# Self-folding powered wheelchair for public loan pools

**Who it is for**
- Municipal and health-service pools that buy by tender and lend chairs to people who travel by car.
- Relatives and drivers often can't fold a heavy chair, so it must open and fold itself.

**Rider and driving**
- One rider of up to 120 kg; strength to ISO 7176-8.
- 24 V system, 400 W rated drive power, 4 hours of driving per charge.
- Top speed 5 to 6 km/h; 6 is the limit on footways.
- With a full load: climb a short 9-degree ramp, hold on it, and cross a 30 mm step at walking pace.
- Make a full turn inside a 1.9 m circle and pass a 650 mm doorway.

**Sitting**
- Seat 450 to 550 mm above the floor, for sideways transfer.
- At least 380 mm clear between the armrests.

**Folding and carrying**
- Opens or folds, unoccupied, in under 20 s. It must not fold under a rider.
- Folded, it fits a space 1,000 long, 650 wide and 480 mm high.
- No more than 50 kg with its battery.

**Use and charging**
- Outdoors in rain: IPX4.
- The battery lifts out without tools and charges on or off the chair, from a separate charger with a three-pole XLR plug.

**Volume and cost**
- 2,000 a year.
- Works cost below €1,900, as tenders are decided largely on price.

**Our shop**
- We are a mid-sized mobility-equipment maker with machining, sheet-metal work, welding and assembly, and regular suppliers for castings, forgings, plastics, rubber, springs, upholstery, coatings, 3D printing and electronics.

# The design

## What the limits ask for

At the mass limit, chair and rider weigh 170 kg, or 1.67 kN.

- **Ramp:** 1,668 N × sin 9° is 261 N. With 2 % rolling resistance, two driven wheels of 125 mm radius need 18 N m each.
- **Step:** a 250 mm wheel meeting 30 mm needs a push of 0.86 times its load. With half the weight in front, that is about 710 N for both wheels at once.
- **Folded height:** 480 mm is less than the height of a seat with armrests, so the seat itself has to come down.

## Design decisions

**1. The seat sinks onto the chassis.** A scissor frame that closes sideways keeps its height: a seat at 450 mm with armrests some 200 above it misses 480. I put the seat on a four-bar linkage instead. Its arms are 265 long and swing 63 degrees, which lifts their tips by 225 and carries them 161 forward. The middle of the seat goes from 268 to 502 mm above the floor and ends 284 mm ahead of the rear axle, close to the middle of the 545 wheelbase. The followers are slightly off a parallelogram, so the seat tips back 4 degrees as it rises.

**2. One actuator folds everything.** Separate actuators for seat, backrest and footplate would add two motors, two bridges and their leads, against the cost target. Here a curved link pulls the backrest up, tie rods keep the armrests parallel to the seat, and a friction strut from a heel on one arm swings the footplate. The strut slips if a hand moves the plate.

The actuator gives 6,000 N at 6.5 mm/s, so 100 mm of stroke takes 15.4 s. Folding is meant to be done empty, but the worst case is a rider on a seat just off its rests. There the seat rises 4 mm per mm of stroke, so 1.18 kN of rider asks 4.7 kN, and the chair itself about 1.2. That is 5.9 kN, nearly the whole rating. A switch mat under the cushion blocks the folding side of the actuator's bridge, past the controller.

**3. Rider loads bypass the actuator where they can.** The open backrest leans on lugs of the seat brackets. An armrest designed for 915 N at its front has 283 N m about its axis. On a lever of 22 mm, with the chair open, this puts 12.8 kN into its tie rod. The steel rod's eye has 80 mm² beside its bush, so it sees 160 MPa. The 10 mm pins work in double shear. Folded, the seat lies on two rubber rests.

**4. Large omni wheels in front.** A 250 mm caster with 50 mm of trail sweeps a circle 350 across, and two of them need 700 mm of width. A 150 mm caster fits, but on the 30 mm step it needs 1.33 times its load, about 1,100 N. An omni wheel needs no room to swing. Five large rollers alternate with five small ones, whose ends tuck into cups in the large ones. The price is 20 rollers on 40 small bearings. On a cross slope the front also wants to run downhill, and the rear drives must steer against it.

**5. Geared motors on the rear axle.** Each 200 W motor gives 0.64 N m at 3,100 rpm. A 25 : 1 planetary set turns this into 15 N m rated at about 125 rpm, or 5.9 km/h, with 43 N m at peak. Motor and brake lie inboard of the wheel, on its axis. The brake applies without current; its 2 N m hold 50 at the wheel. A hand lever frees it for pushing.

**6. Lithium cells.** Four hours from 25.2 V and 20 Ah allow 126 W on average. Rolling takes about 55 W at the wheels. A lead-acid pack of 504 Wh, at 35 Wh/kg, would weigh 14 kg against 2.9 for these cells and push the chair past 50 kg. The pack drops onto a blade plug and under a sprung latch pin. Its lid carries the XLR socket, so it charges anywhere.

**7. A welded frame with sprung front arms.** Four wheels on a stiff frame would leave one in the air on uneven ground. Each front wheel therefore has an arm with about 11 mm of travel, a coil spring and a polyurethane bump stop inside it. The side rails are 30 × 30 × 4 aluminium tube. The seat's pivot plates hang on the middle crossbeam, 363 mm ahead of the rear axle. With half the weight on the rear wheels, each rail has 417 N × 363 mm there, which is 151 N m, or 47 MPa at rest. Fatigue at the welds there has yet to be worked out.

**8. Water and wiring.** The power board lies on the belly tray under a hood, with a window for each plug. Well and tray have drains. A 7 mm trunk cable runs in clips along the frame, right arm and seat bracket to a junction under the seat. The hand control's lead goes on through the hollow armrest axle. The power key acts on the supply latch directly, so it stops the chair without a controller.

## Making it at 2,000 a year

- **Fold arms, seat brackets, omni hubs, carriers and rims:** die-cast A380, with draft and, on the larger ones, ribs; only fits, holes, threads and seating faces are machined. The solid swing arms are gravity-cast A356.
- **Plates and links:** laser-cut aluminium or steel, some bent. Bores that must line up on the frame are reamed after welding.
- **Pins and shafts:** turned; heavily loaded pins are 42CrMo4.
- **Covers:** moulded ASA, usually 2.5 or 3 mm thick. Fenders are polypropylene, and each serves both sides, which saves two moulds.
- **Rollers:** rubber moulded onto glass-filled nylon cores.
- **Bought:** motors, gear sets, brakes, actuator, cells, bearings, tyres and joystick.

## Assembly and service

1. Weld, ream and coat the frame.
2. Build and fit the drives, anti-tip wheels and front suspension.
3. Fit the battery plug, pads and seat rests, then the chassis cover.
4. Build linkage, seat and backrest on the bench, lower them in as one unit and pin them.
5. Fit the armrests' inner shells and spines, footplate, strut and belly tray.
6. Fit the hand control, outer armrest shells, pods, fenders and wheels; the battery and then its latch go in last.

For service, the belly tray comes down with its board, and the omni caps are prised off to reach the hub circlips.

## Check against the brief

| Target | Verdict |
|---|---|
| 120 kg, ISO 7176-8 | To be tested |
| 24 V, 400 W | Met: two 200 W motors |
| 4 hours | To be tested; 126 W available on average, less 22 for the released brakes; drive losses are still to be summed |
| 5 to 6 km/h | Open: 5.9 at rated load, but the motors can run faster on the level; the controller must cap the wheels at 127 rpm, which isn't in the model yet |
| 9-degree ramp | To be tested: 18 N m is within the peak of 43 but over the rated 15, so short ramps only; holding depends on wet grip, 0.32 with half the weight behind and more facing downhill, to be worked out from the centre of gravity |
| 30 mm step | To be tested: both front wheels at once need more than the drives' 688 N peak, so it takes a run-up. At 5.9 km/h this brings 228 J, against 25 to lift the front; the loss at impact must be calculated first. The anti-tip wheels clear it by 7 mm |
| 1.9 m circle | Met: 1.69 m about the rear axle's middle |
| 650 mm doorway | Met: 589 mm over the rollers |
| Seat height | Met: 502 mm at its middle, unloaded |
| 380 mm between armrests | Met: 428 mm |
| Under 20 s | Met: 15.4 s at rated speed |
| No folding under a rider | Interlock provided; to be tested |
| 1,000 × 650 × 480 mm | Met: 898 × 589 × 419, anti-tip wheels and joystick included |
| 50 kg | Met: 45.2 kg |
| IPX4 | To be tested |
| Battery and charging | Met: pull the latch and lift; XLR in the lid |
| €1,900 | Not costed; the single actuator and the shared fenders serve it, but release needs a priced parts list |

Three weak spots stay open. The joystick tilts only 12 degrees, which makes fine control harder; it needs a type with more tilt. The hand control's stem yields at about 550 N sideways on the screen; a 10 mm bar would take some 860, and the pools must say what knocks to expect. All powder-coated pieces are masked by one routine, even those with no fit to protect, which wastes some labour until each has its own masking plan.

design.py (build123d, millimetres) builds the pieces and their assembly, and ends with product, the parts list, where each made piece names the folder of its shop programs. Its other words: bodies: what moves as one, the first standing still; joins: how the copies of a body hold; joints: a tree, each at 0 in the pose drawn; stops: copies that meet at the end of a range; loops: pins that close a linkage; couples: gears, screws, belts and cables; rolls: how it runs on the floor; springs: their two ends; cables: drawn only; order: each copy with the way it comes from, and how far; show: about six seconds of the product at work; along: threaded on before the wire is fixed; carries: the load of its use; yearly: how many are made in a year; spec: the ratings, loads, sizes and flows of such a product; drives: what moves each axis; tools: tool points with their payload. Part 1 of 5:

FILE: design.py
"""Self-folding powered wheelchair with omni front wheels, drawn folded.

x runs forward from the rear axle, y to the rider's left, z up from the floor. A size named ..._Y is a distance from the centre plane.
Frame members and covers are drawn in these vehicle coordinates, side plates and links in (x, z) with their thickness outboard, round pieces on their own axis.
"""

import functools
import math
from collections import namedtuple

from build123d import *


Bore = namedtuple("Bore", "at along d depth kind blind", defaults=("drill", False))  # kind: drill, sink, ream or tap
UP, DOWN = (0, 0, 1), (0, 0, -1)
SIDES = (-1, 1)  # right, left
PITCH = {3: 0.5, 4: 0.7, 5: 0.8, 6: 1.0, 8: 1.25, 10: 1.5}  # ISO metric coarse


def polar(centre, radius, angle):
    return centre[0] + radius * math.cos(math.radians(angle)), centre[1] + radius * math.sin(math.radians(angle))


def angle_to(a, b):
    return math.degrees(math.atan2(b[1] - a[1], b[0] - a[0]))


def swung(at, centre, angle):
    return polar(centre, math.dist(at, centre), angle_to(centre, at) + angle)


ORIGIN = (0, 0)
WALL = 3  # large mouldings
THIN = 2.5  # small mouldings
DRAFT = 1.5
SHUT_OFF = 3.5  # the lean of a window's edge, along which the two halves of a mould shut on each other
BUSH_PLAY = 0.05  # plastic bushes are E10 once pressed in
PRESS, SUN_PRESS = 0.04, 0.025
JOURNAL, ROLLER_JOURNAL = 0.01, 0.007  # shafts in ball bearings are k5 to m6
SEAT = 0.01  # bearing seats are M7; those of the motor, in which the rings slide, H6
SHIM = 1  # of the rings that are chosen from 0.5 to 2 at assembly, to suit welded and bent widths

# Wheels
WHEEL_R = 125
WHEELBASE = 545
REAR_AXLE = (0, WHEEL_R)
FRONT_AXLE = (WHEELBASE, WHEEL_R)
TYRE_Y, TYRE_W, TYRE_BLOCKS = 259, 64, 20
OMNI_Y = 261
RIM_SEAT_R, RIM_LIP_R, RIM_PHASE = 80, 86, 63
RIM_RIBS, TYRE_STRETCH = 8, 3.5
SPOKE = [(22, 7.5), (41, 17.5), (77.5, 12.2)]  # one of a mirrored pair, five pairs
WHEEL_BOLTS = [polar(ORIGIN, 17, 120 * k) for k in range(3)]

# Fold linkage, as (x, z)
ARM_L, ARM_FOLDED, BACK_SWING = 265, 176, 97.5  # the arms rise by 63 degrees
ARM_PIVOT = (267, 121)
ARM_TIP = polar(ARM_PIVOT, ARM_L, ARM_FOLDED)
FOLLOWER_PIVOT, FOLLOWER_L = (308, 156), 267  # a little off a parallelogram, so that seat and armrests tip back by 4 degrees as they rise
FOLLOWER_TIP = polar(FOLLOWER_PIVOT, FOLLOWER_L, ARM_FOLDED + 0.5)
PUSH_ROD = polar(ARM_TIP, 92.6, -15)  # cross rod that the actuator pushes on, with a lever of 63 folded: unfolding starts with 1.2 kN, or with 5.9 under 120 kg
ARM_KNEE = polar(ARM_TIP, 56.5, -18)
LINK_ROD = polar(ARM_TIP, 53.6, 70)  # cross rod that pulls the back link
HEEL = polar(ARM_PIVOT, 39.1, -57)  # works the footplate
ACTUATOR_PIN = (275, 214)
BACK_HINGE = (-114, 312)
BACK_CRANK = polar(BACK_HINGE, 38, 176)  # the link has a lever of 20 folded and 28 open
TAIL_BAR = (-135, 350)
ARMREST_AXIS = (58, 312)
FLIP = 100  # a raised armrest rests past centre
# An armrest bears 915 N at its front, 15 degrees outward (ISO 7176-8): 283 N m about its axis and 76 N m sideways.
# Its tie rod takes this moment straight to the seat bracket, past the backrest's link; both armrests so loaded ask 1.5 kN of the actuator.
TIE_R, TIE_ANGLE = 30, 145  # 12.8 kN in the rod; folded, 10.2 kN when someone leans on the armrest with 500 N
TIE_SEAT, TIE_CRANK = polar(BACK_HINGE, TIE_R, TIE_ANGLE), polar(ARMREST_AXIS, TIE_R, TIE_ANGLE)
TIE_PIN_D, TIE_EYE_R, TIE_HALF, TIE_GAP = 10, 11, 5.5, 10  # the pins are in double shear, in forks with this gap
DOG_ANGLE, DOG_SPAN, DOG_R, DOG_T = -40, 50, (23, 32), 12  # the lug that the armrest lies on, with 95 MPa on its face
BACK_STOP_ANGLE, BACK_STOP_R, BACK_STOP_W = 304, (31, 45), 11  # the lug of each seat bracket that the open backrest leans on: 5.2 kN under 1000 N at its top
FOOT_HINGE, FOOT_SWING = (590, 118), 89.7
STAY_BAR = (610, 97)
ARM_IN_Y, ARM_OUT_Y, LUG_IN_Y, LUG_OUT_Y, FOLLOWER_Y, PIVOT_PLATE_Y = 42, 70, 71, 85, 86, 95
BRACKET_OUT_Y, TIE_Y, BACK_RAIL_Y, ARMREST_SPINE_Y = 106, 93, 69.5, 232  # TIE_Y is the tie rod's middle
STRUT_Y, CHEEK_Y, BACK_FLANGE_Y = 39.5, 32, 46  # the welded back link floats by 1 each way
TIE_T, FOLLOWER_T, CHEEK_T, CRANK_T, BACK_RAIL_T = 8, 8, 8, 8, 8
FOLLOWER_PIN_D, FOLLOWER_SUNK = 14, 3  # the followers' sleeves stand in seats, which take their 3.7 kN of shear
LINK_R, LINK_HALF = 138, 13  # the back link's curve and half its depth
CROSS_ROD_D, ROD_SEAT, AXLE_D, ARMREST_AXLE_D, TORQUE_TUBE_D = 14, 8, 16, 20, 28
BRACKET_CHIN, REST_PAD = [(250, 201.5), (290, 195.5)], (20, 8, 2)  # the edge of each seat bracket that lies on its pivot plate when the chair is folded
REST_SLOPE = angle_to(*BRACKET_CHIN)
REST = polar(polar(BRACKET_CHIN[0], 17, REST_SLOPE), REST_PAD[2] - 0.4, REST_SLOPE - 90)
ARM_PANEL_DEPTH = 0.8
TRUNK_D, CLAMP_REACH, CLAMP_PILOT = 7, 9.5, 2.9  # the trunk cable and its P-clips
ARM_CLAMPS, SEAT_CLAMPS, BEAM_CLAMP_Y = [((186, 118), -90), ((82, 141), 90)], [((-55, 193), 180), ((100, 210), -90)], -67  # the screw, and the way from the cable to it

# Frame
RAIL, RAIL_WALL, RAIL_CORNER, RAIL_Z, RAIL_REAR_Y = 30, 4, 1, 95, 175
RAIL_START, RAIL_BEND_X, RAIL_END = 50, 298, 562
RAIL_BEND_R, RAIL_BEND, RAIL_FRONT_Y = 90, 24, 130
RAIL_SLANT = (RAIL_REAR_Y - RAIL_FRONT_Y - 2 * RAIL_BEND_R * (1 - math.cos(math.radians(RAIL_BEND)))) / math.sin(math.radians(RAIL_BEND))
RAIL_NOSE_X = RAIL_BEND_X + 2 * RAIL_BEND_R * math.sin(math.radians(RAIL_BEND)) + RAIL_SLANT * math.cos(math.radians(RAIL_BEND))
RAIL_TOP, RAIL_BOTTOM = RAIL_Z + RAIL / 2, RAIL_Z - RAIL / 2
PLATE_T = 8
DRIVE_PLATE_Y = RAIL_REAR_Y + RAIL / 2
DRIVE_Y = DRIVE_PLATE_Y + PLATE_T  # the face that the gear set bolts to
MID_BEAM_X, FRONT_BEAM_X, BEAM_Z = 363, 547, RAIL_TOP + RAIL / 2
MID_BEAM_L, FRONT_BEAM_L = 340, 2 * RAIL_FRONT_Y + RAIL - 10
REAR_BEAM, REAR_BEAM_W, REAR_BEAM_H = (-60, 74), 40, 20
FOOT_BRACKET_Y, FOOT_BRACKET_T, FOOT_BUFFER_Y = 111, 12, 85
FOOT_STOP, FOOT_STOP_SIZE = (618, 93.1), (16, 20, 24)  # a flat block under each leg of the open footplate: 23 MPa with the rider standing on it
TRAY_FLOOR_Z, TRAY_TOP_Z, TRAY_Y, TRAY_T = 107, 178, 112, 2
COVER_SCREWS = [(x, s * 125) for x in (425, 487) for s in SIDES]
SILL_SCREWS = [(-55, s * 60) for s in SIDES]
BELLY_SCREWS = [(80, RAIL_REAR_Y), (255, RAIL_REAR_Y), (505, RAIL_FRONT_Y)]
POST_X, POST_T, POD_Z, POD_Y = (165, 287), 3, 129, 200
ANTI_TIP, ANTI_TIP_Y, FORK_BOLTS = (-203, 62), 184, [(-156, 61), (-96, 61)]  # two M8: 1.8 kN on the rear one with 1000 N on the wheel, against 2.4 of grip

# Front suspension
SWING_PIVOT, SWING_Y, SWING = (470, RAIL_Z), 214, 9
SPRING_X, SPRING_Y, SHELF_Z, SPRING_TOP_Z = 510, 174, 93, 158
SPRING_D, SPRING_WIRE, SPRING_COILS, SPRING_FREE = 26, 5, 6, 69  # 111 N/mm: 450 N at rest, 740 under the rider, 1150 on the bump stop
BUFFER_D, BUFFER_H, BUFFER_STUD, BUFFER_POST_L = 12, 12, 10, 46  # the bump stop is short and hard, and has room to bulge inside the spring

# Drive, along the axle from DRIVE_Y
MOTOR_D, STATOR_D, MOTOR_END, SHIELD_T = 84, 70, -48, 6
STACK, MOTOR_LEAD, HALL_LEAD = (-36, -26), -41, 16  # the Hall lead leaves so many degrees beside the motor's
BRAKE_FACE, BRAKE_L = MOTOR_END - SHIELD_T, 28
GEAR_L, GEAR_RATIO, SHAFT_FLANGE = 34, 25, (76, 83)
GEAR_BOLTS = [polar(ORIGIN, 37, 45 + 90 * k) for k in range(4)]
SHIELD_BOLTS = [polar(ORIGIN, 38.5, 45 + 90 * k) for k in range(4)]
BRAKE_BOLTS = [polar(ORIGIN, 27, 120 * k) for k in range(3)]
BRAKE_KEY, WHEEL_KEY = (3, 10, -63, 10), (6, 18, 23, 19)  # DIN 6885: width, length, middle, shaft
WHEEL_KEYS, WAVE_WASHER = (0, 180), 1  # two keys: 122 MPa under the brake's 50 N m; the washer's working height
LEVER_Y, LEVER_T, LEVER_THROW = 111, 4, 6  # with its screws sunk, it clears the cover's well by 4.5
LEVER_SCREWS = [(-8, 0), (8, 0)]

# Omni wheel
OMNI_PHASE, OMNI_SCREW_R, CAP_R = 108, 76, 52
BIG_R, BIG_HALF, BIG_RIBS = 33.5, 37.5, 9
SMALL_R, SMALL_HALF, SMALL_RIBS = 20, 31.5, 8
BIG_AT, SMALL_AT = WHEEL_R - BIG_R, WHEEL_R - SMALL_R
BIG_HUB, SMALL_HUB, ROLLER_AXLE_D = 14, 27, 8  # half the width over the bearings
CARRIER_HALF, EAR_AT, AXLE_FLAT, BIG_AXLE_L = 7, 35, 2, 45
OMNI_POSTS = [polar(ORIGIN, OMNI_SCREW_R, 72 * k) for k in range(5)]

# Fenders
FENDER_Y, REAR_FENDER_AXIS, FRONT_FENDER_AXIS = 216, 96, 102
REAR_FENDER_SCREW, FRONT_FENDER_SCREW = (70, 105), (34, 90)  # radius, and angle each way from the fender's axis

# Battery
LID = [(376, -135, 32), (536, -135, 32), (536, 135, 32), (376, 135, 32)]
LID_TOP, BATTERY_X, BATTERY_PLUG = 194, 455, (420, 92)
BATTERY_BOX = [(383, -110, 10), (527, -110, 10), (527, 110, 10), (383, 110, 10)]
OVERTRAVEL = 2  # the pack can be pushed so far past its latch, which takes up the welded frame's 1 either way
BOX_FLOOR_Z, LID_RIM_Z, LID_UNDER = TRAY_FLOOR_Z + OVERTRAVEL, TRAY_TOP_Z + WALL + 0.5 + OVERTRAVEL, LID_TOP - WALL
BATTERY_PAD, BATTERY_PAD_T, BATTERY_PAD_Y, PAD_RECESS = [(425, -25, 5), (485, -25, 5), (485, 25, 5), (425, 25, 5)], 6, 42, 2.4  # sponge, squeezed to 4.4, which lifts the pack against its latch with 60 N
CELLS_Z, CELLS_H, CELLS_Y, CELL_RIB_X = BOX_FLOOR_Z + PAD_RECESS + THIN, 69, 77, 62  # ribs locate the cell block
CELL_PAD, CELL_PAD_T, CELL_PAD_X = [(-10, -60, 3), (10, -60, 3), (10, 60, 3), (-10, 60, 3)], 12, (405, 495)  # sponge, squeezed to 8, holds it down
DIRECTOR, VENT_AT, VENT_D = 0.5, (490, -95), 8  # the weld's energy director, drawn before the horn sinks the lid onto the rim, and the vent
LATCH_D, LATCH_STROKE, CATCH_X, CATCH_HALF = 6, 6, 531, 8  # a sprung pin in the front crossbeam stands over a catch on the box
CATCH_TOP = BEAM_Z - LATCH_D / 2
CHARGE_AT, CHARGE_SCREWS = (504, 92), [(-12, -9.5), (12, 9.5)]  # XLR in the D housing: hole 24, screws 24 x 19
STRAP, STRAP_T, STRAP_X, STUD_Y, STUD_D, SEAL_T = (168, 26), 3, 445, 62, 6, 0.8  # the seals in the lid are 1 when free
STUD_L, DISH_D, DISH_DEPTH = STRAP_T + WALL + SEAL_T, 36, 3.5  # the dish lets a finger under the strap
STRAP_HOLES = [(STUD_D + 0.2, -STUD_Y, -STUD_Y), (STUD_D + 0.2, STUD_Y, STUD_Y + 8)]  # the slot lets it arch over the fingers

# Seat, backrest, armrests
PAN_Z, PAN_T, PAN_X, PAN_Y = 230, 3, (-58, 294), 192
PAN_BOLTS_X, PAN_BOLT_Y = (-30, 100, 235), 97
PAN_BOLTS = [(x, s * PAN_BOLT_Y) for x in PAN_BOLTS_X for s in SIDES]
SKIRT_SCREWS = [(x, s * 178) for x in (-25, 255) for s in SIDES]
JUNCTION_X, LAMP_LEAD, BRACKET_LEAD = 150, (-12, 227), (84, 210)
SEAT_SWITCH, SEAT_SWITCH_T, SWITCH_LEAD = [(60, -70, 10), (200, -70, 10), (200, 70, 10), (60, 70, 10)], 1, (188, 16)
BELT_X, BELT_W, BELT_Y, BELT_TOP = -18, 38, 161, 264
BELT_BOLTS = [(BELT_X - 3, s * 150) for s in SIDES]
SHEET_Z, SHEET_T, BACK_SPINE_T, PAD_BASE = 288, 2, 3, 6
SHEET_SCREWS = [(x, s * 20) for x in (-45, 232) for s in SIDES]
SHELL_SPACER, DRIVER_HOLE = 25, 12  # the back shell's screws are driven through holes in the seat
SHELL_BOSSES = [(x, s * y, gap) for x, y, gap in ((-48, 148, SHELL_SPACER), (160, 142, 0), (252, 31, 0)) for s in SIDES]
ARMREST_SPINE_T, ARMREST_Y = 12, 241  # the shells meet at ARMREST_Y
ARMREST_BUSH_D, ARMREST_THRUST = 32, 2  # the flip hinge's bush; its flange, and the washer opposite, take the side moment
SPINE_OUT_Y, DOG_Y = ARMREST_SPINE_Y + ARMREST_SPINE_T, ARMREST_SPINE_Y - ARMREST_THRUST - DOG_T
ARMREST = [(21, 275, 36), (429, 284, 7), (384, 358, 16), (190, 359, 1500), (21, 348, 35)]
ARMREST_SCREWS, TIP_SCREW = [(143, 310), (265, 317), (362, 344), (404, 297)], (390, 283.1)
TIP_SCREW_Y, SPINE_FOOT = ARMREST_SPINE_Y + ARMREST_SPINE_T / 2, TIP_SCREW[1] + 3.3
STEM_X, STEM_Z, STEM_ROOT_Z, STEM_T = (320, 456), (313, 335), 303, 8
STEM_BOLTS = [(x, (STEM_ROOT_Z + STEM_Z[1]) / 2) for x in (332, 376)]
STEM_FOOT_Z, STEM_FOOT_T, STEM_SCREWS = 322, 3, [(x, s * 19) for x in (436, 484) for s in SIDES]
CONTROL_Y, DECK_Z, KEY_BOARD_Z = 244, 360, 348.7
KEY_BOARD, KEY_FLANGE, MEMBRANE_T = [(405, -28, 7), (455, -28, 7), (455, 28, 7), (405, 28, 7)], 1.4, 0.8
JOYSTICK_X, JOYSTICK_PIVOT_Z, JOYSTICK_TILT = 474, 352, 12
KEYS = [(414, -7), (414, 6), (428, -19), (428, 19), (436, 0), (443, 17)]
RED_KEY = (443, -17)
KEY_BOARD_SCREWS, JOYSTICK_SCREWS = [(425, 0), (448, 0)], [(JOYSTICK_X, s * 21) for s in SIDES]
SCREEN, SCREEN_SLOPE, KNOB_Z = (536, 387.05), 45, 399

# Footplate
FOOT_TREAD_X, FOOT_DEPTH, STAY_D, STAY_Y, STAY_BEND_R, STAY_TOP = 575, 30, 10, 58, 15, 208
STAY_SCREWS = [(s * STAY_Y, z) for z in (165, 198) for s in SIDES]

# Power board on the belly tray
BELLY_FLOOR_Z, BOARD_AT, BOARD_SIZE = 66, (100, 0, 75), (190, 130)
BOARD_SCREWS, BOARD_POSTS = ([(sx * x, sy * 59) for sx in SIDES for sy in SIDES] for x in (89, 38))
HOOD, HOOD_TOP, HOOD_T = [(-4, -70, 10), (204, -70, 10), (204, 70, 10), (-4, 70, 10)], 94, 2
HOOD_SCREWS = [(x, s * 20) for x in (-10, 210) for s in SIDES]
BRAKE_PLUG_X, MOTOR_PLUG_X, HALL_PLUG_X, MAIN_PLUG_X, INHIBIT_PLUG_X = -62, -8, 20, 68, 49  # along the board's long edges; the Hall plug from the motor's


# ---------------------------------------------------------------- outlines and bodies


def circles_of(corners, inset=0.0, least=0.6):
    """The corner circles of an anticlockwise outline (x, y, radius) whose sides are moved in by inset; hollow corners get a negative radius."""
    points, out = [Vector(c[0], c[1]) for c in corners], []
    for k, corner in enumerate(corners):
        a, b = (points[k] - points[k - 1]).normalized(), (points[(k + 1) % len(points)] - points[k]).normalized()
        turn = math.copysign(1, a.cross(b).Z)
        radius = turn * max(corner[2] - turn * inset, least) if len(corner) > 2 else 0
        centre = points[k] + Vector(-a.Y - b.Y, a.X + b.X) * ((inset + radius) / (1 + a.dot(b)))
        out.append((centre.X, centre.Y, radius))
    return out


def belt(circles, z=0.0):
    """The wire that runs anticlockwise round circles (x, y, radius), and behind those with a negative radius."""
    normals = [math.atan2(b[1] - a[1], b[0] - a[0]) - math.acos((a[2] - b[2]) / math.dist(a[:2], b[:2])) for a, b in zip(circles, circles[1:] + circles[:1])]
    on = lambda c, t: Vector(c[0] + c[2] * math.cos(t), c[1] + c[2] * math.sin(t), z)
    edges = []
    for k, c in enumerate(circles):
        sweep = (normals[k] - normals[k - 1]) % math.tau - (math.tau if c[2] < 0 else 0)
        if c[2]:
            edges.append(Edge.make_three_point_arc(on(c, normals[k - 1]), on(c, normals[k - 1] + sweep / 2), on(c, normals[k])))
        edges.append(Edge.make_line(on(c, normals[k]), on(circles[(k + 1) % len(circles)], normals[k])))
    return Wire(edges)


class Round(list):
    """An outline given by its circles (x, y, radius) instead of its corners."""


def wire(corners, inset=0.0, z=0.0):
    return belt([(x, y, r - inset) for x, y, r in corners] if isinstance(corners, Round) else circles_of(corners, inset), z)


def outline(corners, inset=0.0):
    return Face(wire(corners, inset))


def box_corners(x0, x1, y0, y1, radius):
    return [(x0, y0, radius), (x1, y0, radius), (x1, y1, radius), (x0, y1, radius)]


def mirrored(half):
    """An outline from its half at +x, given from the bottom up."""
    return half + [(-c[0], *c[1:]) for c in half[::-1]]


def slab(corners, *levels):
    """A body through one outline at levels (z, inset)."""
    return Solid.make_loft([wire(corners, inset, z) for z, inset in levels], ruled=True)


def lean(height, angle=DRAFT):
    return abs(height) * math.tan(math.radians(angle))


def drafted(corners, low, high, parting=0.0, inset=0.0, angle=DRAFT):
    """A body that narrows both ways from the parting."""
    return slab(corners, *[(z, inset + lean(z - parting, angle)) for z in sorted({low, high, min(max(parting, low), high)})])


def pocket(corners, floor, mouth, inset=0.0, angle=DRAFT):
    """A room that widens from its floor to its mouth."""
    return slab(corners, (floor, inset), (mouth, inset - lean(mouth - floor, angle)))


def coved(room, radius, end=0):
    """A room whose lowest face, or with end -1 its highest, has its edges rounded."""
    return room.fillet(radius, room.faces().sort_by(Axis.Z)[end].edges())


def lattice(corners, wall, ribs, rib, bosses, floor, mouth, radius=1.6, angle=1):
    """The drafted cells that a casting's rim, its ribs (pairs of points) and its bosses (point, diameter) leave between them; sizes hold at the floor."""
    with BuildSketch() as plan:
        add(outline(corners, wall + radius))
        add([outline(Round([(*a, rib / 2), (*b, rib / 2)]), -radius) for a, b in ribs], mode=Mode.SUBTRACT)
        for at, d in bosses:
            with Locations(at):
                Circle(d / 2 + radius, mode=Mode.SUBTRACT)
    rims = lambda cell: [cell.outer_wire().offset_2d(radius + lean(z - floor, angle)).moved(Pos(Z=z)) for z in (floor, mouth)]
    return [Solid.make_loft(rims(cell), ruled=True) for cell in plan.sketch.faces() if cell.area > radius**2]


def sector(r0, r1, start, end, at=ORIGIN):
    """The part of a ring between two angles."""
    inner, outer = (Edge.make_three_point_arc(*(polar(at, r, a) for a in (start, (start + end) / 2, end))) for r in (r0, r1))
    return Face(Wire([outer, Edge.make_line(outer @ 1, inner @ 1), inner, Edge.make_line(inner @ 0, outer @ 0)]))


def across(corners, y0, y1, inset=0.0):
    """A side profile (x, z) drawn out from y0 to y1."""
    return Solid.extrude(Plane.XZ.offset(-y0) * outline(corners, inset), (0, y1 - y0, 0))


def turned(profile, at=ORIGIN):
    """A round body from (diameter, z) pairs; it closes on the axis unless the profile ends where it began."""
    points = [(d / 2, 0, z) for d, z in profile]
    points = points[:-1] if profile[0] == profile[-1] else [(0, 0, profile[0][1])] * (profile[0][0] > 0) + points + [(0, 0, profile[-1][1])] * (profile[-1][0] > 0)
    return Solid.revolve(Face(Wire.make_polygon(points)), 360, Axis.Z).moved(Pos(*at))


def peg(at, d, root, tip, angle=DRAFT):
    """A drafted boss or core pin, d across at its tip."""
    return turned([(d + 2 * lean(tip - root, angle), root), (d, tip)], at)


def screw_boss(at, d, hole, root, tip):
    """A drafted tube; taken out of a shell's room, it leaves a boss that is cored down to the wall."""
    return turned([(d + 2 * lean(tip - root, 0.6), root), (d, tip), (hole, tip), (hole - 2 * lean(tip - root, 0.55), root), (d + 2 * lean(tip - root, 0.6), root)], at)


def rod(d, start, along, length):
    return Solid.make_cylinder(d / 2, length, Plane(start, z_dir=along))


def drill(bores):
    """Cuts holes in the part that is being built; threads are plain, and a blind one is drilled three pitches deeper."""
    for b in bores:
        start = Vector(b.at) - Vector(b.along) * 0.01
        add(rod(b.d, start, b.along, b.depth + 0.01), mode=Mode.SUBTRACT)
        if b.kind == "sink":
            add(Solid.make_cone(b.d + 0.01, 0, b.d + 0.01, Plane(start, z_dir=b.along)), mode=Mode.SUBTRACT)
        if b.kind == "tap" and b.blind:
            add(rod(b.d - PITCH[b.d], start, b.along, b.depth + 3 * PITCH[b.d]), mode=Mode.SUBTRACT)


def spans(rows):
    """Rows of a quadratic spline's control points, cut into the three rows of each Bezier span."""
    joints = [rows[0], *([(p + q) / 2 for p, q in zip(a, b)] for a, b in zip(rows[1:-2], rows[2:-1])), rows[-1]]
    return list(zip(joints, rows[1:], joints[1:]))


def heading(line, k):
    """The mean direction of a row of points at one of them; it is shorter where the row turns."""
    i, j = max(k, 1), min(k + 1, len(line) - 1)
    return ((line[i] - line[i - 1]).normalized() + (line[j] - line[j - 1]).normalized()) / 2


def skin(net, wall=0.0):
    """A sculpted body, symmetric in y. Each row is x and the control points (y, z) of a half section from the rim to the crown; with wall, the room inside."""
    grid = [[Vector(x, -y, z) for y, z in row] + [Vector(x, y, z) for y, z in row[::-1]] for x, *row in net]
    if wall:
        columns, inner = list(zip(*grid)), []
        for i, row in enumerate(grid):
            inner.append([])
            for j, p in enumerate(row):
                u, v = heading(columns[j], i), heading(row, j)
                q = p - u.cross(v).normalized() * (wall / max(u.length * v.length, 0.7))
                if i in (0, len(grid) - 1):
                    q = Vector(p.X + (wall if i == 0 else -wall), p.Y * (1 - wall / abs(row[0].Y)), p.Z)
                inner[-1].append(Vector(q.X, q.Y, p.Z) if j in (0, len(row) - 1) else q)
        grid = inner
    strips = [spans(list(zip(*strip))) for strip in spans(grid)]
    faces = [Face.make_bezier_surface(patch) for strip in strips for patch in [*strip, (strip[0][0], strip[-1][-1])]]
    for strip, k in ((strips[0], 0), (strips[-1], 2)):
        faces.append(Face(Wire([*(Edge.make_bezier(*(column[k] for column in patch)) for patch in strip), Edge.make_line(strip[-1][-1][k], strip[0][0][k])])))
    return Solid(Shell(faces))


def dome(corners, profile, wall=0.0):
    """A crowned body on an outline; profile holds the control points (inset, z) from the rim to the flat top. With wall, the room inside, which runs past the rim."""
    line, way = [Vector(*p) for p in profile], math.copysign(1, profile[-1][1] - profile[0][1])
    ways = [heading(line, k) / heading(line, k).length ** 2 for k in range(len(line))]
    levels = [(p.Y - wall * way * t.X, p.X + wall * way * t.Y) for p, t in zip(line, ways)]
    levels[0] = (levels[0][0] - way * bool(wall), levels[0][1])
    eased = lambda inset: [(x, y, r + inset * max(1 - (r - 1.5) / (profile[-1][0] + 3), 0)) for x, y, r in corners]
    rings = [wire(eased(inset), inset, z) for z, inset in levels]
    faces = [Face(rings[0]), Face(rings[-1])]
    for edges in zip(*(ring.order_edges() for ring in rings)):
        cosine = (edges[0] % 0).dot(edges[0] % 0.5)
        rows = [[e @ 0, e @ 0 + (e % 0) * ((e @ 1 - e @ 0).length / 2 / cosine), e @ 1] for e in edges]
        faces += [Face.make_bezier_surface(patch, [[1, cosine, 1]] * 3) for patch in spans(rows)]
    return Solid(Shell(faces))


def channel(y, top, bottom, t, radius, x0, x1):
    """Sheet bent to a U along x: its web's outside at top, its legs' outsides at y each side, ending at bottom."""
    way = math.copysign(1, top - bottom)
    corners = [(y, bottom), (y, top, radius + t), (-y, top, radius + t), (-y, bottom), (t - y, bottom), (t - y, top - way * t, radius), (y - t, top - way * t, radius), (y - t, bottom)]
    return Solid.extrude(Plane.YZ.offset(x0) * outline(corners if way > 0 else corners[::-1]), (x1 - x0, 0, 0))


def lathe_part(outer, inner=(), grooves=()):
    """A turned body from its outside and bore as (diameter, z) pairs, with grooves (diameter, from, to)."""
    with BuildPart() as part:
        add(turned(outer))
        if inner:
            add(turned(inner), mode=Mode.SUBTRACT)
        for d, z0, z1 in grooves:
            add(turned([(d, z0), (d + 10, z0), (d + 10, z1), (d, z1), (d, z0)]), mode=Mode.SUBTRACT)
    return part.part


def flat_part(corners, t, holes=(), bores=()):
    """A laser-cut plate with its cut holes (x, y, diameter) and those that are drilled afterwards."""
    with BuildPart() as plate:
        with BuildSketch():
            add(outline(corners))
            for x, y, d in holes:
                with Locations((x, y)):
                    Circle(d / 2, mode=Mode.SUBTRACT)
        extrude(amount=t)
        drill(bores)
    return plate.part


def left_hand(piece):
    with BuildPart() as part:
        add(piece)
        mirror(about=Plane.XY, mode=Mode.REPLACE)
    return part.part


# ---------------------------------------------------------------- chassis covers

COVER_BASE = 60
COVER_ROWS = [(-120, 190, 63, 0), (-119, 205, 100, 0), (-116, 213, 146, 0), (-85, 215, 168, 0), (-30, 216, 177, 0), (60, 215, 181, 0), (120, 212, 184, 4), (165, 205, 186, 10), (300, 204, 188, 14), (420, 205, 188, 12), (520, 207, 187, 0), (578, 204, 183, 0), (616, 188, 158, 0), (637, 162, 116, 0), (641, 140, 63, 0)]  # x, half width, top, how far the shoulder falls
WELL = [(-150, 40, 4), (-71, 40, 4), (-68, 116, 7), (-44, 116, 7), (-38, 98.5, 6), (205, 100.5, 8), (240, 150, 10), (290, 158, 8), (304, 215, 4), (-150, 215, 4)]
WELL_RECESS = [(190, 104, 4), (205, 104, 8), (295, 152, 6), (303, 200, 4), (190, 200, 4)]  # the actuator's motor and gear case lie in it
WELL_DRAINS, BELLY_DRAINS = [(-16, s * 90) for s in SIDES], [(x, s * y) for x, y in ((-10, 135), (230, 135), (490, 90)) for s in SIDES]
WELL_PLAN = [(-160, -126, 4), (-108, -103, 20), (330, -103, 4), (330, 103, 4), (-108, 103, 20), (-160, 126, 4)]
NOSE_RECESS = box_corners(571, 680, -129, 129, 8)
COVER_RIM = [(-160, 20), (700, 20), (700, 106), (345, 106), (325, 85), (-160, 85)]
COVER_ARCHES = [(-86, 70), (610, 70), (592, 160, 14), (452, 160, 14), (436, 130, 8), (400, 130, 4), (392, 164, 22), (132, 164, 26), (124, 100, 4), (92, 100, 4), (84, 126, 8), (48, 126, 4), (41, 164, 10), (-41, 164, 10), (-48, 114, 4), (-78, 114, 8)]
NOSE_NOTCH = box_corners(552, 576, -124, 124, 1)
PIN_NOTCH = [(FOOT_HINGE[0] + u, z, 4) for u, z in ((-13, 70), (13, 70), (10, 128), (-10, 128))]  # the way in for the footplate's pins
ARM_WINDOW = (197, 324, 34, 110)
NOSE = Plane((NOSE_RECESS[0][0] - lean(122, 1), 0, 162), x_dir=(0, 1, 0), z_dir=(1, 0, lean(1, 1)))  # the recess's wall, at the footplate's buffers
COVER_BORES = [Bore((POST_X[1], s * 215, z), (0, -s, 0), 4, 44) for z in (168, 175) for s in SIDES]


@functools.cache
def cover_body(wall=0.0):
    net = []
    for x, w, top, fall in COVER_ROWS:
        h = top - COVER_BASE
        net.append((x, (w, COVER_BASE), (w - 0.02 * h, COVER_BASE + 0.66 * h), (w - 0.05 * h, top - 0.03 * h - fall), (w - 32 - fall, top - 0.01 * h), (w / 2, top), (w / 6, top)))
    well = across(WELL, -140, 140, -wall) & slab(WELL_PLAN, (30, 1.2 - wall), (230, -2.3 - wall))
    flanks = [e for e in well.edges() if abs(e.center().Y) > 95 and e.center().X > -140 and e.center().Z < 205 and abs((e @ 0).Z - (e @ 1).Z) < 100]
    recess = across(WELL_RECESS, -40, 40, -wall) & pocket(box_corners(170, 320, -24.5, 24.5, 3), 90, 210, -wall, 1)
    sills = [e for e in recess.edges() if abs(e.center().Y) > 22 and e.center().X > 195 and e.center().Z < 190 + wall]
    body = skin(net, wall)
    for hollow in (well.fillet(WALL / 2 + wall, flanks).fuse(recess.fillet(WALL / 2 + wall, sills)), pocket(NOSE_RECESS, 40, 220, -wall, 1), coved(pocket(LID, TRAY_TOP_Z + WALL - wall, 210, -1 - wall, 3), WALL / 2 + wall)):
        sunk = body.cut(hollow)
        corners = [e for e in new_edges(body, hollow, combined=sunk) if e.bounding_box().max.Z > COVER_BASE + 4]
        body = sunk.fillet(WALL / 2, corners) if wall == WALL else sunk
    return body


def under_cover(lift=0.0):
    """All that lies below the cover's rim and arches."""
    return [across(COVER_RIM, -300, 300, -lift), across(COVER_ARCHES, -300, -172, -lift), across(COVER_ARCHES, 172, 300, -lift), pocket(NOSE_NOTCH, 141 + lift, 70, -lift, SHUT_OFF), across(PIN_NOTCH, -140, 140, -lift)]


def arm_windows(lift=0.0):
    """Their rear edges cut the well's side walls, and lean further."""
    (x0, x1, y0, y1), low, high = ARM_WINDOW, 90, 200
    plan = lambda s, back: [(x, s * y, r) for x, y, r in ((x0 - back, y0, 6), (x1, y0, 6), (x1, y1, 6), (x0 - back, y1, 2))[::s]]
    return [Solid.make_loft([wire(plan(s, lean(z - low, SHUT_OFF - 1)), -lift - lean(z - low, 1), z) for z in (low, high)], ruled=True) for s in SIDES]


def cover_windows():
    return arm_windows() + [pocket(BATTERY_BOX, 170, 190, -1.5), pocket(box_corners(520, CATCH_X + 1.5, -CATCH_HALF - 2, CATCH_HALF + 2, 1.5), 170, 190), *(peg(at, 4.5, 185, 170) for at in COVER_SCREWS), *(peg(at, 6, 102, 92) for at in WELL_DRAINS)]


def make_chassis_cover(blank=False):
    """Rear humps over the drives, the well for the fold arms, the deck with the battery's recess, and the nose."""
    beam_top = REAR_BEAM[1] + REAR_BEAM_H / 2
    with BuildPart() as cover:
        add(cover_body())
        add(under_cover(), mode=Mode.SUBTRACT)
        add(cover_body(WALL), mode=Mode.SUBTRACT)
        add([peg(at, 8, 114, beam_top, 0.6) for at in SILL_SCREWS])
        add(cover_windows() + [peg(at, 3.1, beam_top - 1, 112, 0.6) for at in SILL_SCREWS], mode=Mode.SUBTRACT)
        drill([] if blank else COVER_BORES)
    return cover.part


BELLY = [(-36, -188, 10), (300, -188, 40), (425, -143, 40), (525, -143, 10), (525, 143, 10), (425, 143, 40), (300, 188, 40), (-36, 188, 10)]
BELLY_TUB = [(-26, -155, 16), (295, -155, 40), (415, -110, 40), (515, -110, 16), (515, 110, 16), (415, 110, 40), (295, 155, 40), (-26, 155, 16)]


def belly_holes():
    return [peg((x, s * y), 4.8, RAIL_BOTTOM + 1, RAIL_BOTTOM - WALL - 1) for x, y in BELLY_SCREWS for s in SIDES]


def make_belly_tray():
    """Closes the chassis from below and carries the power board; a kerb under the board's hood keeps out what runs to the drains."""
    bosses = [(BOARD_AT[0] + x, y) for x, y in BOARD_SCREWS + BOARD_POSTS] + HOOD_SCREWS
    top, floor = BOARD_AT[2], BELLY_FLOOR_Z + WALL
    with BuildPart() as tray:
        add(drafted(BELLY, RAIL_BOTTOM - WALL, RAIL_BOTTOM, RAIL_BOTTOM))
        add(pocket(BELLY_TUB, BELLY_FLOOR_Z, RAIL_BOTTOM - 1, angle=20))
        add(pocket(BELLY_TUB, floor, RAIL_BOTTOM + 1, 2, 20), mode=Mode.SUBTRACT)
        add(drafted(HOOD, floor - 1, top + 1.5, floor - 1, HOOD_T + 0.4).cut(pocket(HOOD, floor - 2, top + 2, HOOD_T + 2.4)))
        add([peg(at, 6, BELLY_FLOOR_Z + 1, top) for at in bosses])
        add(belly_holes() + [peg(at, 5, floor + 1, BELLY_FLOOR_Z - 1) for at in BELLY_DRAINS] + [peg(at, 2.2, top + 1, BELLY_FLOOR_Z + 2, 0.6) for at in bosses], mode=Mode.SUBTRACT)
    return tray.part


def hood_windows(lift=0.0, reach=4):
    """One for each plug, by its side, place, width and height over the board."""
    plugs = [(s, *plug) for s in SIDES for plug in ((BRAKE_PLUG_X, 16.5, 9), (MOTOR_PLUG_X, 16, 9), (MOTOR_PLUG_X + s * HALL_PLUG_X, 19, 9))] + [(1, INHIBIT_PLUG_X, 11, 9), (1, MAIN_PLUG_X, 20, 11), (-1, MAIN_PLUG_X, 23, 14)]
    arch = lambda x, w, top: [(x - w / 2 - lean(top - 70, SHUT_OFF), 70), (x + w / 2 + lean(top - 70, SHUT_OFF), 70), (x + w / 2, top, 1), (x - w / 2, top, 1)]
    return [across(arch(BOARD_AT[0] + x, w, BOARD_AT[2] + 1.6 + h), *sorted((s * (HOOD[2][1] - 6), s * (HOOD[2][1] + reach))), -lift) for s, x, w, h in plugs]


def make_board_hood():
    """Sheds what drips through the cover's windows and drains; the board's sockets stand in its windows, and are plugged from outside."""
    rim = BOARD_AT[2]
    with BuildPart() as hood:
        add(drafted(HOOD, rim, HOOD_TOP, rim))
        fillet(hood.edges().group_by(Axis.Z)[-1], 3)
        add([drafted(box_corners(x - 7, x + 7, y - 5, y + 5, 3), rim, rim + HOOD_T, rim) for x, y in HOOD_SCREWS])
        add(pocket(HOOD, HOOD_TOP - HOOD_T, rim - 1, HOOD_T + lean(HOOD_TOP - HOOD_T - rim)), mode=Mode.SUBTRACT)
        add(hood_windows() + [peg(at, 3.2, rim + HOOD_T + 1, rim - 1) for at in HOOD_SCREWS], mode=Mode.SUBTRACT)
    return hood.part


POD = box_corners(130, 394, -32, 32, 26)
POD_CROWN = [(0, 0), (0.15, 7), (9, 17), (22, 21), (28, 21.4)]


def make_side_pod():
    """Fills the cover's side arch; its two pegs push into grommets."""
    pegs = [screw_boss((x, 0), 7, 4, 25, -16) for x in POST_X]
    with BuildPart() as pod:
        add(dome(POD, POD_CROWN))
        add(dome(POD, POD_CROWN, THIN).cut(*pegs), mode=Mode.SUBTRACT)
        add([screw_boss((x, 0), 7, 4, 0, -16) for x in POST_X])
    return pod.part


FENDER_HOOD = [(-50, 0), (108, 0, 60), (134, 16, 24), (138, 70), (138, 120), (-50, 120)]  # radius, outboard
REAR_FENDER_EDGE = [(-42, -5), (150, -5), (150, 64), (70, 66, 150), (-5, 44, 60), (-35, 22, 6)]  # along the fender's axis, outboard
FRONT_FENDER_EDGE = [(26, -5), (150, -5), (150, 65), (84, 66, 120), (47, 58, 14), (40, 30, 20)]
FRONT_FENDER_APRON = mirrored([(44, -20, 20), (62, 6, 20), (88, 34)])
FRONT_FENDER_HOLES, FRONT_FENDER_RIBS = [(s * 60, 18) for s in SIDES], range(30, 151, 20)


def fender_bowl(wall=0.0):
    half = outline(FENDER_HOOD, wall) if wall == 0 else outline([(*c[:2], c[2] if len(c) > 2 else 4) for c in FENDER_HOOD], wall)
    half = half & Face(Wire.make_polygon([(0, -10), (200, -10), (200, 100), (0, 100)]))
    return Solid.revolve(Plane.XZ * half.faces()[0], 360, Axis.Z).rotate(Axis.Z, -90)


def fender_side(edge, inset=0.0):
    return Solid.extrude(Plane.YZ.offset(-160) * outline(edge, inset), (320, 0, 0))


def fender_screws(place):
    return [polar(ORIGIN, place[0], 90 + s * place[1]) for s in SIDES]


def rear_fender_rooms():
    reach = DRIVE_Y - FENDER_Y
    return [peg(at, 9.5, 4, reach + WALL) for at in fender_screws(REAR_FENDER_SCREW)] + [peg(at, 5.5, reach + 4, reach - 1) for at in fender_screws(REAR_FENDER_SCREW)]


def make_rear_fender():
    """Its axis of symmetry is y, so that one moulding serves both sides."""
    with BuildPart() as fender:
        add(fender_bowl() & fender_side(REAR_FENDER_EDGE))
        add(fender_bowl(WALL), mode=Mode.SUBTRACT)
        add([peg(at, 14, 1, DRIVE_Y - FENDER_Y) for at in fender_screws(REAR_FENDER_SCREW)])
        add(rear_fender_rooms() + [pocket(box_corners(-47, 47, -100, 47, 40), -1, 4)], mode=Mode.SUBTRACT)
    return fender.part


def make_front_fender():
    """Rides on the swing arm, so that it stays close to the rollers."""
    rib = slab([(110, -0.9), (140, -0.9), (140, 0.9), (110, 0.9)], (0, 0), (54, 0.5)).cut(fender_bowl(WALL + 2).rotate(Axis.Z, -90))
    with BuildPart() as fender:
        add(fender_bowl() & fender_side(FRONT_FENDER_EDGE))
        add(fender_bowl(WALL).cut(*(rib.rotate(Axis.Z, angle) for angle in FRONT_FENDER_RIBS)), mode=Mode.SUBTRACT)
        add(slab(FRONT_FENDER_APRON, (0, 0), (WALL, 0)))
        add([peg(at, 12, 1, SWING_Y - FENDER_Y) for at in fender_screws(FRONT_FENDER_SCREW)])
        add([peg(ORIGIN, 26, 4, -1)] + [peg(at, 6, 4, -1) for at in FRONT_FENDER_HOLES] + [peg(at, 5.5, 4, -3) for at in fender_screws(FRONT_FENDER_SCREW)], mode=Mode.SUBTRACT)
    return fender.part


# ---------------------------------------------------------------- battery


def make_battery_lid():
    """The grey deck panel, welded to the box by ultrasound."""
    with BuildPart() as lid:
        add(drafted(LID, LID_RIM_Z, LID_TOP, LID_RIM_Z, angle=3))
        fillet(lid.edges().group_by(Axis.Z)[-1], 4.5)
        add(coved(pocket(LID, LID_UNDER, LID_RIM_Z - 1, 3.3, 3), WALL / 2, -1), mode=Mode.SUBTRACT)
        for inset in (-2, THIN + 0.2):  # two lips make a groove that locates the box and traps the weld's flash
            add(drafted(BATTERY_BOX, LID_UNDER - 3, LID_TOP - 1, LID_UNDER, inset).cut(pocket(BATTERY_BOX, LID_TOP, LID_UNDER - 4, inset + 1.85)))
        fillet([e for e in lid.edges().filter_by_position(Axis.Z, LID_UNDER - 0.01, LID_UNDER + 0.01) if outline(BATTERY_BOX, -1).is_inside((e.center().X, e.center().Y))], 0.8)
        add(peg((STRAP_X, 0), DISH_D + 3.5, LID_TOP - 1, LID_TOP - DISH_DEPTH - WALL, 30))
        fillet(lid.edges(Select.NEW), WALL / 2)
        add(coved(peg((STRAP_X, 0), DISH_D, LID_TOP + 1, LID_TOP - DISH_DEPTH, 30), WALL / 2), mode=Mode.SUBTRACT)
        add([peg((STRAP_X, s * STUD_Y), STUD_D + 0.2, LID_TOP - WALL - 1, LID_TOP + 1) for s in SIDES], mode=Mode.SUBTRACT)
        with Locations(CHARGE_AT):
            add([peg(at, d, LID_TOP - WALL - 1, LID_TOP + 1) for at, d in [(ORIGIN, 24), *((at, 3.3) for at in CHARGE_SCREWS)]], mode=Mode.SUBTRACT)
    return lid.part


def battery_catch():
    """A ledge on three ramps, which push the latch aside as the pack goes in."""
    wall, under = BATTERY_BOX[1][0] - 2.5, CATCH_TOP - THIN
    ramp = lambda y: Solid.make_loft([wire([(wall, y - w), (x, y - w), (x, y + w), (wall, y + w)], z=z) for x, w, z in ((CATCH_X - 0.3, 0.9, under), (wall + 0.6, 0.75, BOX_FLOOR_Z + 3.5))], ruled=True)
    return [drafted(box_corners(wall, CATCH_X, -CATCH_HALF, CATCH_HALF, 0.8), under, CATCH_TOP, CATCH_TOP), *(ramp(k * (CATCH_HALF - 2)) for k in (-1, 0, 1))]


def make_battery_box():
    top, floor = LID_UNDER - DIRECTOR, BOX_FLOOR_Z + THIN
    rib = lambda x, s: drafted([(x - 0.75, s * (CELLS_Y + 0.3)), (x + 0.75, s * (CELLS_Y + 0.3)), (x + 0.75, s * 107.5), (x - 0.75, s * 107.5)][::s], floor - 1, CELLS_Z + 10, floor - 1, angle=0.6)
    with BuildPart() as box:
        add(drafted(BATTERY_BOX, BOX_FLOOR_Z, top, top, angle=1))
        fillet(box.edges().group_by(Axis.Z)[0], 4)
        add(battery_catch())
        add(coved(slab(BATTERY_BOX, (floor, THIN + lean(top - floor, 1)), (top, THIN)), THIN / 2), mode=Mode.SUBTRACT)
        add(slab(BATTERY_BOX, (top, THIN / 2 - 0.5), (LID_UNDER, THIN / 2 - 0.1)).cut(slab(BATTERY_BOX, (top, THIN / 2 + 0.5), (LID_UNDER, THIN / 2 + 0.1))))
        add([rib(BATTERY_X + k * CELL_RIB_X, s) for k in SIDES for s in SIDES])
        with Locations(*[(0, s * BATTERY_PAD_Y) for s in SIDES]):
            add(pocket(BATTERY_PAD, CELLS_Z, BOX_FLOOR_Z + 1, -4, 20))
            fillet(box.edges(Select.NEW), THIN / 2)
            add(coved(pocket(BATTERY_PAD, BOX_FLOOR_Z + PAD_RECESS, BOX_FLOOR_Z - 1, -2, 20), THIN / 2, -1), mode=Mode.SUBTRACT)
        add(peg(VENT_AT, VENT_D, floor + 1, BOX_FLOOR_Z - 1), mode=Mode.SUBTRACT)
        with Locations((*BATTERY_PLUG, BOX_FLOOR_Z)):
            Box(42.2, 20.2, 10, mode=Mode.SUBTRACT)
    return box.part


def make_strap():
    with BuildPart() as strap:
        with BuildSketch():
            SlotOverall(*STRAP, rotation=90)
            for d, start, end in STRAP_HOLES:
                with Locations((0, (start + end) / 2)):
                    if start == end:
                        Circle(d / 2, mode=Mode.SUBTRACT)
                    else:
                        SlotCenterToCenter(end - start, d, rotation=90, mode=Mode.SUBTRACT)
        extrude(amount=STRAP_T)
    return strap.part


# ---------------------------------------------------------------- seat covers

SKIRT = box_corners(-72, 342, -207, 207, 34)
SKIRT_BOTTOM, SKIRT_DECK = 205, PAN_Z + PAN_T + WALL
SKIRT_SIDE = [(-90, 150, 4), (360, 150, 4), (360, 190, 4), (304, SKIRT_DECK, 12), (-90, SKIRT_DECK, 4)]
SKIRT_COLLAR = [(-90, 230), (175, 230), (150, 240, 40), (100, 256, 60), (-20, 266, 100), (-90, 266)]
SEAT_LAMP = (-12, 240)
APRON_BOTTOM, APRON_INSET, APRON_X, APRON_Y = 191, 8.4, -24, 135


def skirt_body(wall=0.0, top=270):
    return drafted(SKIRT, SKIRT_BOTTOM - 5 * bool(wall), top, SKIRT_BOTTOM, wall)

def skirt_notch(lift=0.0):
    """In the rear wall: low for the back link and the leads, high for the seat brackets."""
    edge = mirrored([(115, 150, 5), (111, PAN_Z + 1, 4), (76, PAN_Z + 1, 4), (74, 217, 4)])
    return Solid.extrude(Plane.YZ.offset(-90) * outline(edge, -lift), (30, 0, 0))


def skirt_aprons():
    """They hang from the deck round the pan's rear corners, and show below the skirt."""
    top = SKIRT_DECK - 1
    wall = slab(SKIRT, (APRON_BOTTOM, APRON_INSET - 0.75), (top, APRON_INSET - 1.15)).cut(slab(SKIRT, (APRON_BOTTOM, APRON_INSET + 0.75), (top, APRON_INSET + 1.15)))
    return [wall & pocket(box_corners(-90, APRON_X, *sorted((s * APRON_Y, s * 220)), 1), APRON_BOTTOM - 1, top + 1, angle=6) for s in SIDES]


def skirt_windows():
    return [pocket(box_corners(-44, 276, -166, 166, 20), SKIRT_DECK - WALL - 1, SKIRT_DECK + 1), *(peg(at, d, SKIRT_DECK + 1, SKIRT_DECK - WALL - 1) for at, d in [*((at, 4.5) for at in SKIRT_SCREWS), *((boss[:2], DRIVER_HOLE) for boss in SHELL_BOSSES[:2])])]


SKIRT_BORES = [Bore((LAMP_LEAD[0], s * 208, LAMP_LEAD[1]), (0, -s, 0), 6, 6) for s in SIDES]


def make_seat_shell(blank=False):
    """The white skirt round the seat pan, with a collar behind the cushion."""
    walls, deck = slab(SKIRT, (SKIRT_BOTTOM - 10, WALL - 0.26), (SKIRT_DECK, WALL + 0.8)), across(SKIRT_SIDE, -220, 220, WALL)
    room = walls & deck
    with BuildPart() as shell:
        add(skirt_body() & across(SKIRT_SIDE, -220, 220).fuse(across(SKIRT_COLLAR, -220, 220)))
        add(room.fillet(WALL / 2, new_edges(walls, deck, combined=room)), mode=Mode.SUBTRACT)
        add(coved(slab(SKIRT, (SKIRT_DECK, 4.4), (272, 3.9)), WALL / 2), mode=Mode.SUBTRACT)
        add(skirt_aprons())
        add(skirt_windows() + [skirt_notch()], mode=Mode.SUBTRACT)
        drill([] if blank else SKIRT_BORES)
    return shell.part


CUSHION = box_corners(-65, 329, -203, 203, 36)
CUSHION_CROWN, CUSHION_TILT = [(0, 0), (1.5, 20), (3.5, 38), (14, 45), (36, 47.5)], 2.5


def make_cushion():
    """Foam moulded in its washable cover; the cover is not drawn apart"""
    seam = slab(CUSHION, (41.5, 13.5), (50, 11.5)).cut(slab(CUSHION, (41.5, 14.5), (50, 16.5)))
    with BuildPart() as cushion:
        add(dome(CUSHION, CUSHION_CROWN).cut(seam).rotate(Axis.Y, -CUSHION_TILT).moved(Pos(Z=215)))
        split(bisect_by=Plane.XY.offset(SKIRT_DECK))
        add(drafted(box_corners(-42, 274, -164, 164, 20), PAN_Z + PAN_T, SKIRT_DECK + 1, SKIRT_DECK + 1, angle=10))
        add([peg(at, 12, PAN_Z, SKIRT_DECK + 4, 10) for at in SKIRT_SCREWS + PAN_BOLTS], mode=Mode.SUBTRACT)
        add(pocket(SEAT_SWITCH, PAN_Z + PAN_T + SEAT_SWITCH_T, PAN_Z, -2, 10), mode=Mode.SUBTRACT)
        for s in SIDES:  # slits for the belt and room for its anchors
            slit, anchor = (box_corners(-80, BELT_X + BELT_W / 2 + 4, *sorted((s * y, s * (BELT_Y + 5))), 3) for y in (BELT_Y - 5, BELT_Y - 27))
            add([slab(slit, (PAN_Z, -0.4), (SKIRT_DECK + 0.5, 0), (280, -2)), pocket(anchor, SKIRT_DECK + 4, PAN_Z, 1, 3)], mode=Mode.SUBTRACT)
    return cushion.part


# ---------------------------------------------------------------- backrest covers

BACK_BASE = 278
BACK_ROWS = [(-141, 108, 281, 281, 281), (-140, 122, 320, 324, 325), (-137, 131, 346, 357, 359), (-105, 143, 346, 368, 371), (-62, 166, 332, 368, 372), (-18, 197, 334, 365, 369), (20, 211, 350, 363, 366), (58, 212, 354, 360, 361), (92, 210, 346, 352, 354), (112, 182, 320, 346, 351), (160, 166, 308, 334, 340), (230, 151, 303, 318, 323), (278, 140, 299, 305, 308), (292, 124, 294, 296, 297), (295, 98, 281, 281, 281)]  # x, half width, height at the side, half way and in the middle
BACK_RIM = [(-170, 250), (320, 250), (320, SHEET_Z + 0.3), (-58, SHEET_Z + 0.3, 60), (-170, 330)]
WING = [(-15, 0), (-9, 48), (16, 86), (28, 130), (39, 172), (54, 190), (59, 178), (52, 130), (42, 78), (23, 40), (17, 0)]
LAMP_X, LAMP_Z = 14, 334
LENS_GAP, LENS_FLANGE, LENS_FLANGE_T = 0.5, 4, 2  # the flange is glued behind the shell


@functools.cache
def back_body(wall=0.0):
    net = [(x, (w, BACK_BASE), (w - 0.03 * (side - BACK_BASE), BACK_BASE + 0.55 * (side - BACK_BASE)), (w - 0.1 * (side - BACK_BASE), side), (w - 32, 0.3 * side + 0.7 * half), (w / 2, half), (w / 6, middle)) for x, w, side, half, middle in BACK_ROWS]
    return skin(net, wall)


def under_back(lift=0.0):
    """All that lies below the shell's rim and in the notches for the torque tubes."""
    x, z = ARMREST_AXIS
    foot = 16 + lean(z + 16 - 260, SHUT_OFF)
    notch = [(x - foot, 260, 2), (x + foot, 260, 2), (x + 16, z + 16, 15), (x - 16, z + 16, 15)]
    return [across(BACK_RIM, -240, 240, -lift), across(notch, -240, -195, -lift), across(notch, 195, 240, -lift)]


def wing(grow=0.0, taper=0.6):
    """The lamp's outline, drawn up through the shell."""
    half = [Vector(x, y) for x, y in WING]
    ring = half + [Vector(p.X, -p.Y) for p in half[-2:0:-1]]
    ways = [(ring[(k + 1) % len(ring)] - ring[k - 1]).normalized() for k in range(len(ring))]
    edge = lambda z, out: Wire([Edge.make_spline([p + Vector(-t.Y * out, t.X * out, z) for p, t in zip(ring, ways)], periodic=True)])
    return Solid.make_loft([edge(330, grow - taper), edge(380, grow + taper)], ruled=True)


BACK_LANES, LINING_Z = [box_corners(-160, -88, *sorted((s * 75, s * 120)), 7) for s in SIDES], 351  # for the seat brackets; each is lined down to this level


def back_notches(floor=290):
    return [slab(lane, (floor, lean(385 - floor, 1) - 1.6), (385, -1.6)) for lane in [*BACK_LANES, box_corners(-160, -124, -50, 50, 7)]]


def make_back_shell():
    linings = [pocket(lane, LINING_Z, 385, -3, 1) for lane in BACK_LANES]
    with BuildPart() as shell:
        add(back_body())
        add(under_back(), mode=Mode.SUBTRACT)
        add(back_body(WALL).cut(*linings, *(screw_boss((x, y), 8, 3.5, 380, SHEET_Z + SHEET_T + gap) for x, y, gap in SHELL_BOSSES)), mode=Mode.SUBTRACT)
        add(back_notches() + [wing()], mode=Mode.SUBTRACT)
    return shell.part


def make_lamp_lens():
    """Fitted from inside: its flange sets it flush, and the gap round it takes up what the two mouldings differ by."""
    with BuildPart() as lens:
        add(back_body() & wing(-LENS_GAP, 0))
        add(back_body(WALL) & wing(LENS_FLANGE, 0))
        add([back_body(WALL).moved(Pos(Z=-LENS_FLANGE_T)), back_body(WALL) & wing(-LENS_GAP - LENS_FLANGE_T, 0)], mode=Mode.SUBTRACT)
    return lens.part


def make_back_pad():
    """Foam moulded in its cover, which is not drawn apart"""
    rows = [(-66, 135, 2), (-65, 156, 14), (-58, 169, 26), (-18, 197, 28), (20, 209, 28), (58, 210, 26), (92, 208, 25), (112, 184, 24), (160, 168, 22), (230, 153, 20), (280, 142, 19), (295, 126, 14), (297, 100, 2)]  # x, half width, depth
    net = [(x, (w, 0), (w - 0.04 * d, 0.6 * d), (w - 0.2 * d, d), (w - 35, d), (w / 2, 0.95 * d), (w / 6, 0.95 * d)) for x, w, d in rows]
    with BuildPart() as pad:
        add(skin(net))
        split(bisect_by=Plane.XY.offset(PAD_BASE))
        add([peg(at[:2], 12, 0, PAD_BASE + 4, 10) for at in [*SHEET_SCREWS, *SHELL_BOSSES, AXLE_PEG]], mode=Mode.SUBTRACT)
    return pad.part


# ---------------------------------------------------------------- armrest shells and hand control

ARMREST_OUTER = [(0, 0), (0.3, 7), (1.5, 15), (12, 18), (24, 19)]
ARMREST_INNER = [(0, 0), (0.2, -6), (0.8, -13), (6, -15), (12, -16)]
ARMREST_BOSS = 214 - ARMREST_Y
ARMREST_RIBS, ARMREST_RIB_T = range(110, 351, 24), 1.2  # at their tips
OUTER_FEED, INNER_FEED, FEED_D = (215, 286.5), (235, 286.5), 2.6  # each shell is gated on a post that stands free inside the armrest, under the spine


def armrest_ribs(root):
    """A shelf that lies on the spine, and the ribs that bring the hand's load down to it."""
    tip, taper, half = math.copysign(0.3, root), lean(root, 0.55), ARMREST_RIB_T / 2
    upright = lambda x0, x1: slab([(x0 - half, 325), (x1 + half, 325), (x1 + half, 365), (x0 - half, 365)], (tip, 0), (root, -taper))
    shelf = slab(ARMREST_SPINE, (tip, -0.1 - ARMREST_RIB_T), (root, -0.1 - ARMREST_RIB_T - taper)) & upright(ARMREST_RIBS[0] - 2, ARMREST_RIBS[-1] + 2)
    return shelf.fuse(*(upright(x, x) for x in ARMREST_RIBS)).cut(slab(ARMREST_SPINE, (tip, -0.1), (root, taper - 0.1)))


def stem_slot(lift=0.0):
    return slab(box_corners(385, 425, 311, 342, 1), (-2, -lift - 0.5), (SPINE_OUT_Y + STEM_T + 1 - ARMREST_Y + lift, -lift))


def make_right_armrest_outer(slot=True):
    with BuildPart() as shell:
        add(dome(ARMREST, ARMREST_OUTER))
        add(dome(ARMREST, ARMREST_OUTER, THIN).cut(armrest_ribs(ARMREST_OUTER[-1][1]), peg(OUTER_FEED, FEED_D, 20, 0, 0.6), *(screw_boss(at, 7, 2.9, 25, SPINE_OUT_Y - ARMREST_Y) for at in ARMREST_SCREWS)), mode=Mode.SUBTRACT)
        add(peg((36, 323), 4, 22, 8), mode=Mode.SUBTRACT)
        if slot:
            add(stem_slot(), mode=Mode.SUBTRACT)
    return shell.part


def make_left_armrest_outer():
    return left_hand(make_right_armrest_outer(slot=False))


def armrest_inner_rooms():
    """Screw wells, and the slot near the tip."""
    seat = ARMREST_SPINE_Y - ARMREST_Y - THIN
    return [*(peg(at, 7.2, -20, seat) for at in ARMREST_SCREWS), *(peg(at, 3.8, seat - 1, 0) for at in ARMREST_SCREWS), pocket(box_corners(378, 384, 313, 329, 2.5), -11, -20)]


def tip_notch(lift=0.0):
    x, z = TIP_SCREW
    return slab(box_corners(x - 2.2, x + 2.2, z - 3, z + 5, 0.6), (2, -lift - 0.3), (TIP_SCREW_Y - 2.2 - ARMREST_Y - lift, -lift))


def make_right_armrest_inner():
    hollow, wells = dome(ARMREST, ARMREST_INNER, THIN), [peg(at, 11, -20, ARMREST_SPINE_Y - ARMREST_Y) for at in ARMREST_SCREWS]
    room = hollow.cut(*wells[:2])  # the other two run into the tip's walls
    with BuildPart() as shell:
        add(dome(ARMREST, ARMREST_INNER))
        add(peg(ARMREST_AXIS, 70, -6, ARMREST_BOSS))
        fillet(shell.edges(Select.NEW), THIN / 2)
        add(room.fillet(THIN / 2, new_edges(hollow, *wells[:2], combined=room)).cut(armrest_ribs(ARMREST_INNER[-1][1]), peg(INNER_FEED, FEED_D, -20, 0, 0.6), *wells[2:]), mode=Mode.SUBTRACT)
        add(armrest_inner_rooms() + [tip_notch(), peg(ARMREST_AXIS, 65.4, -4, ARMREST_BOSS - 1)], mode=Mode.SUBTRACT)
    return shell.part


def make_left_armrest_inner():
    return left_hand(make_right_armrest_inner())


CONTROL_SEAM = 347
CONTROL_SPLIT = [(380, 250), (600, 250), (600, 431), (516, CONTROL_SEAM, 30), (380, CONTROL_SEAM)]
CONTROL_LAP = [(x, -y, r) for x, y, r in [(397.3, 33, 7), (497, 33, 100), (525, 30.8, 100), (568.9, 27.4, 8)]]  # half of the line on which the top's lip laps the base's tongue
CONTROL_LAP += [(x, -y, r) for x, y, r in CONTROL_LAP[::-1]]
CONTROL_SCREWS = [*(((x, s * y), CONTROL_SEAM) for x, y in ((402.3, 25.5), (503, 14)) for s in SIDES), ((556, 0), 381.5)]  # and the level at which the bosses meet
TOP_FEED = (496, -8)  # the top is gated on a post that stands free ahead of the joystick
CONTROL_DRAIN, STEM_NOTCH, STEM_NOTCH_Z, STEM_LEAD_Z = (443, 0), (-12, 4), 309, 338.5
CONTROL_TOP_ROWS = [(396, 18, 341, 343), (396.5, 28, 341, 352), (399, 35, 341, DECK_Z), (415, 35, 341, DECK_Z), (460, 35, 341, DECK_Z), (496, 35, 341, DECK_Z), (509, 34.5, 341, DECK_Z), (522, 33.5, 346, 373), (542, 32, 364, 393), (562, 30, 384, 413), (570, 26, 390, 409), (571, 17, 391, 393)]  # x, half width, base, top
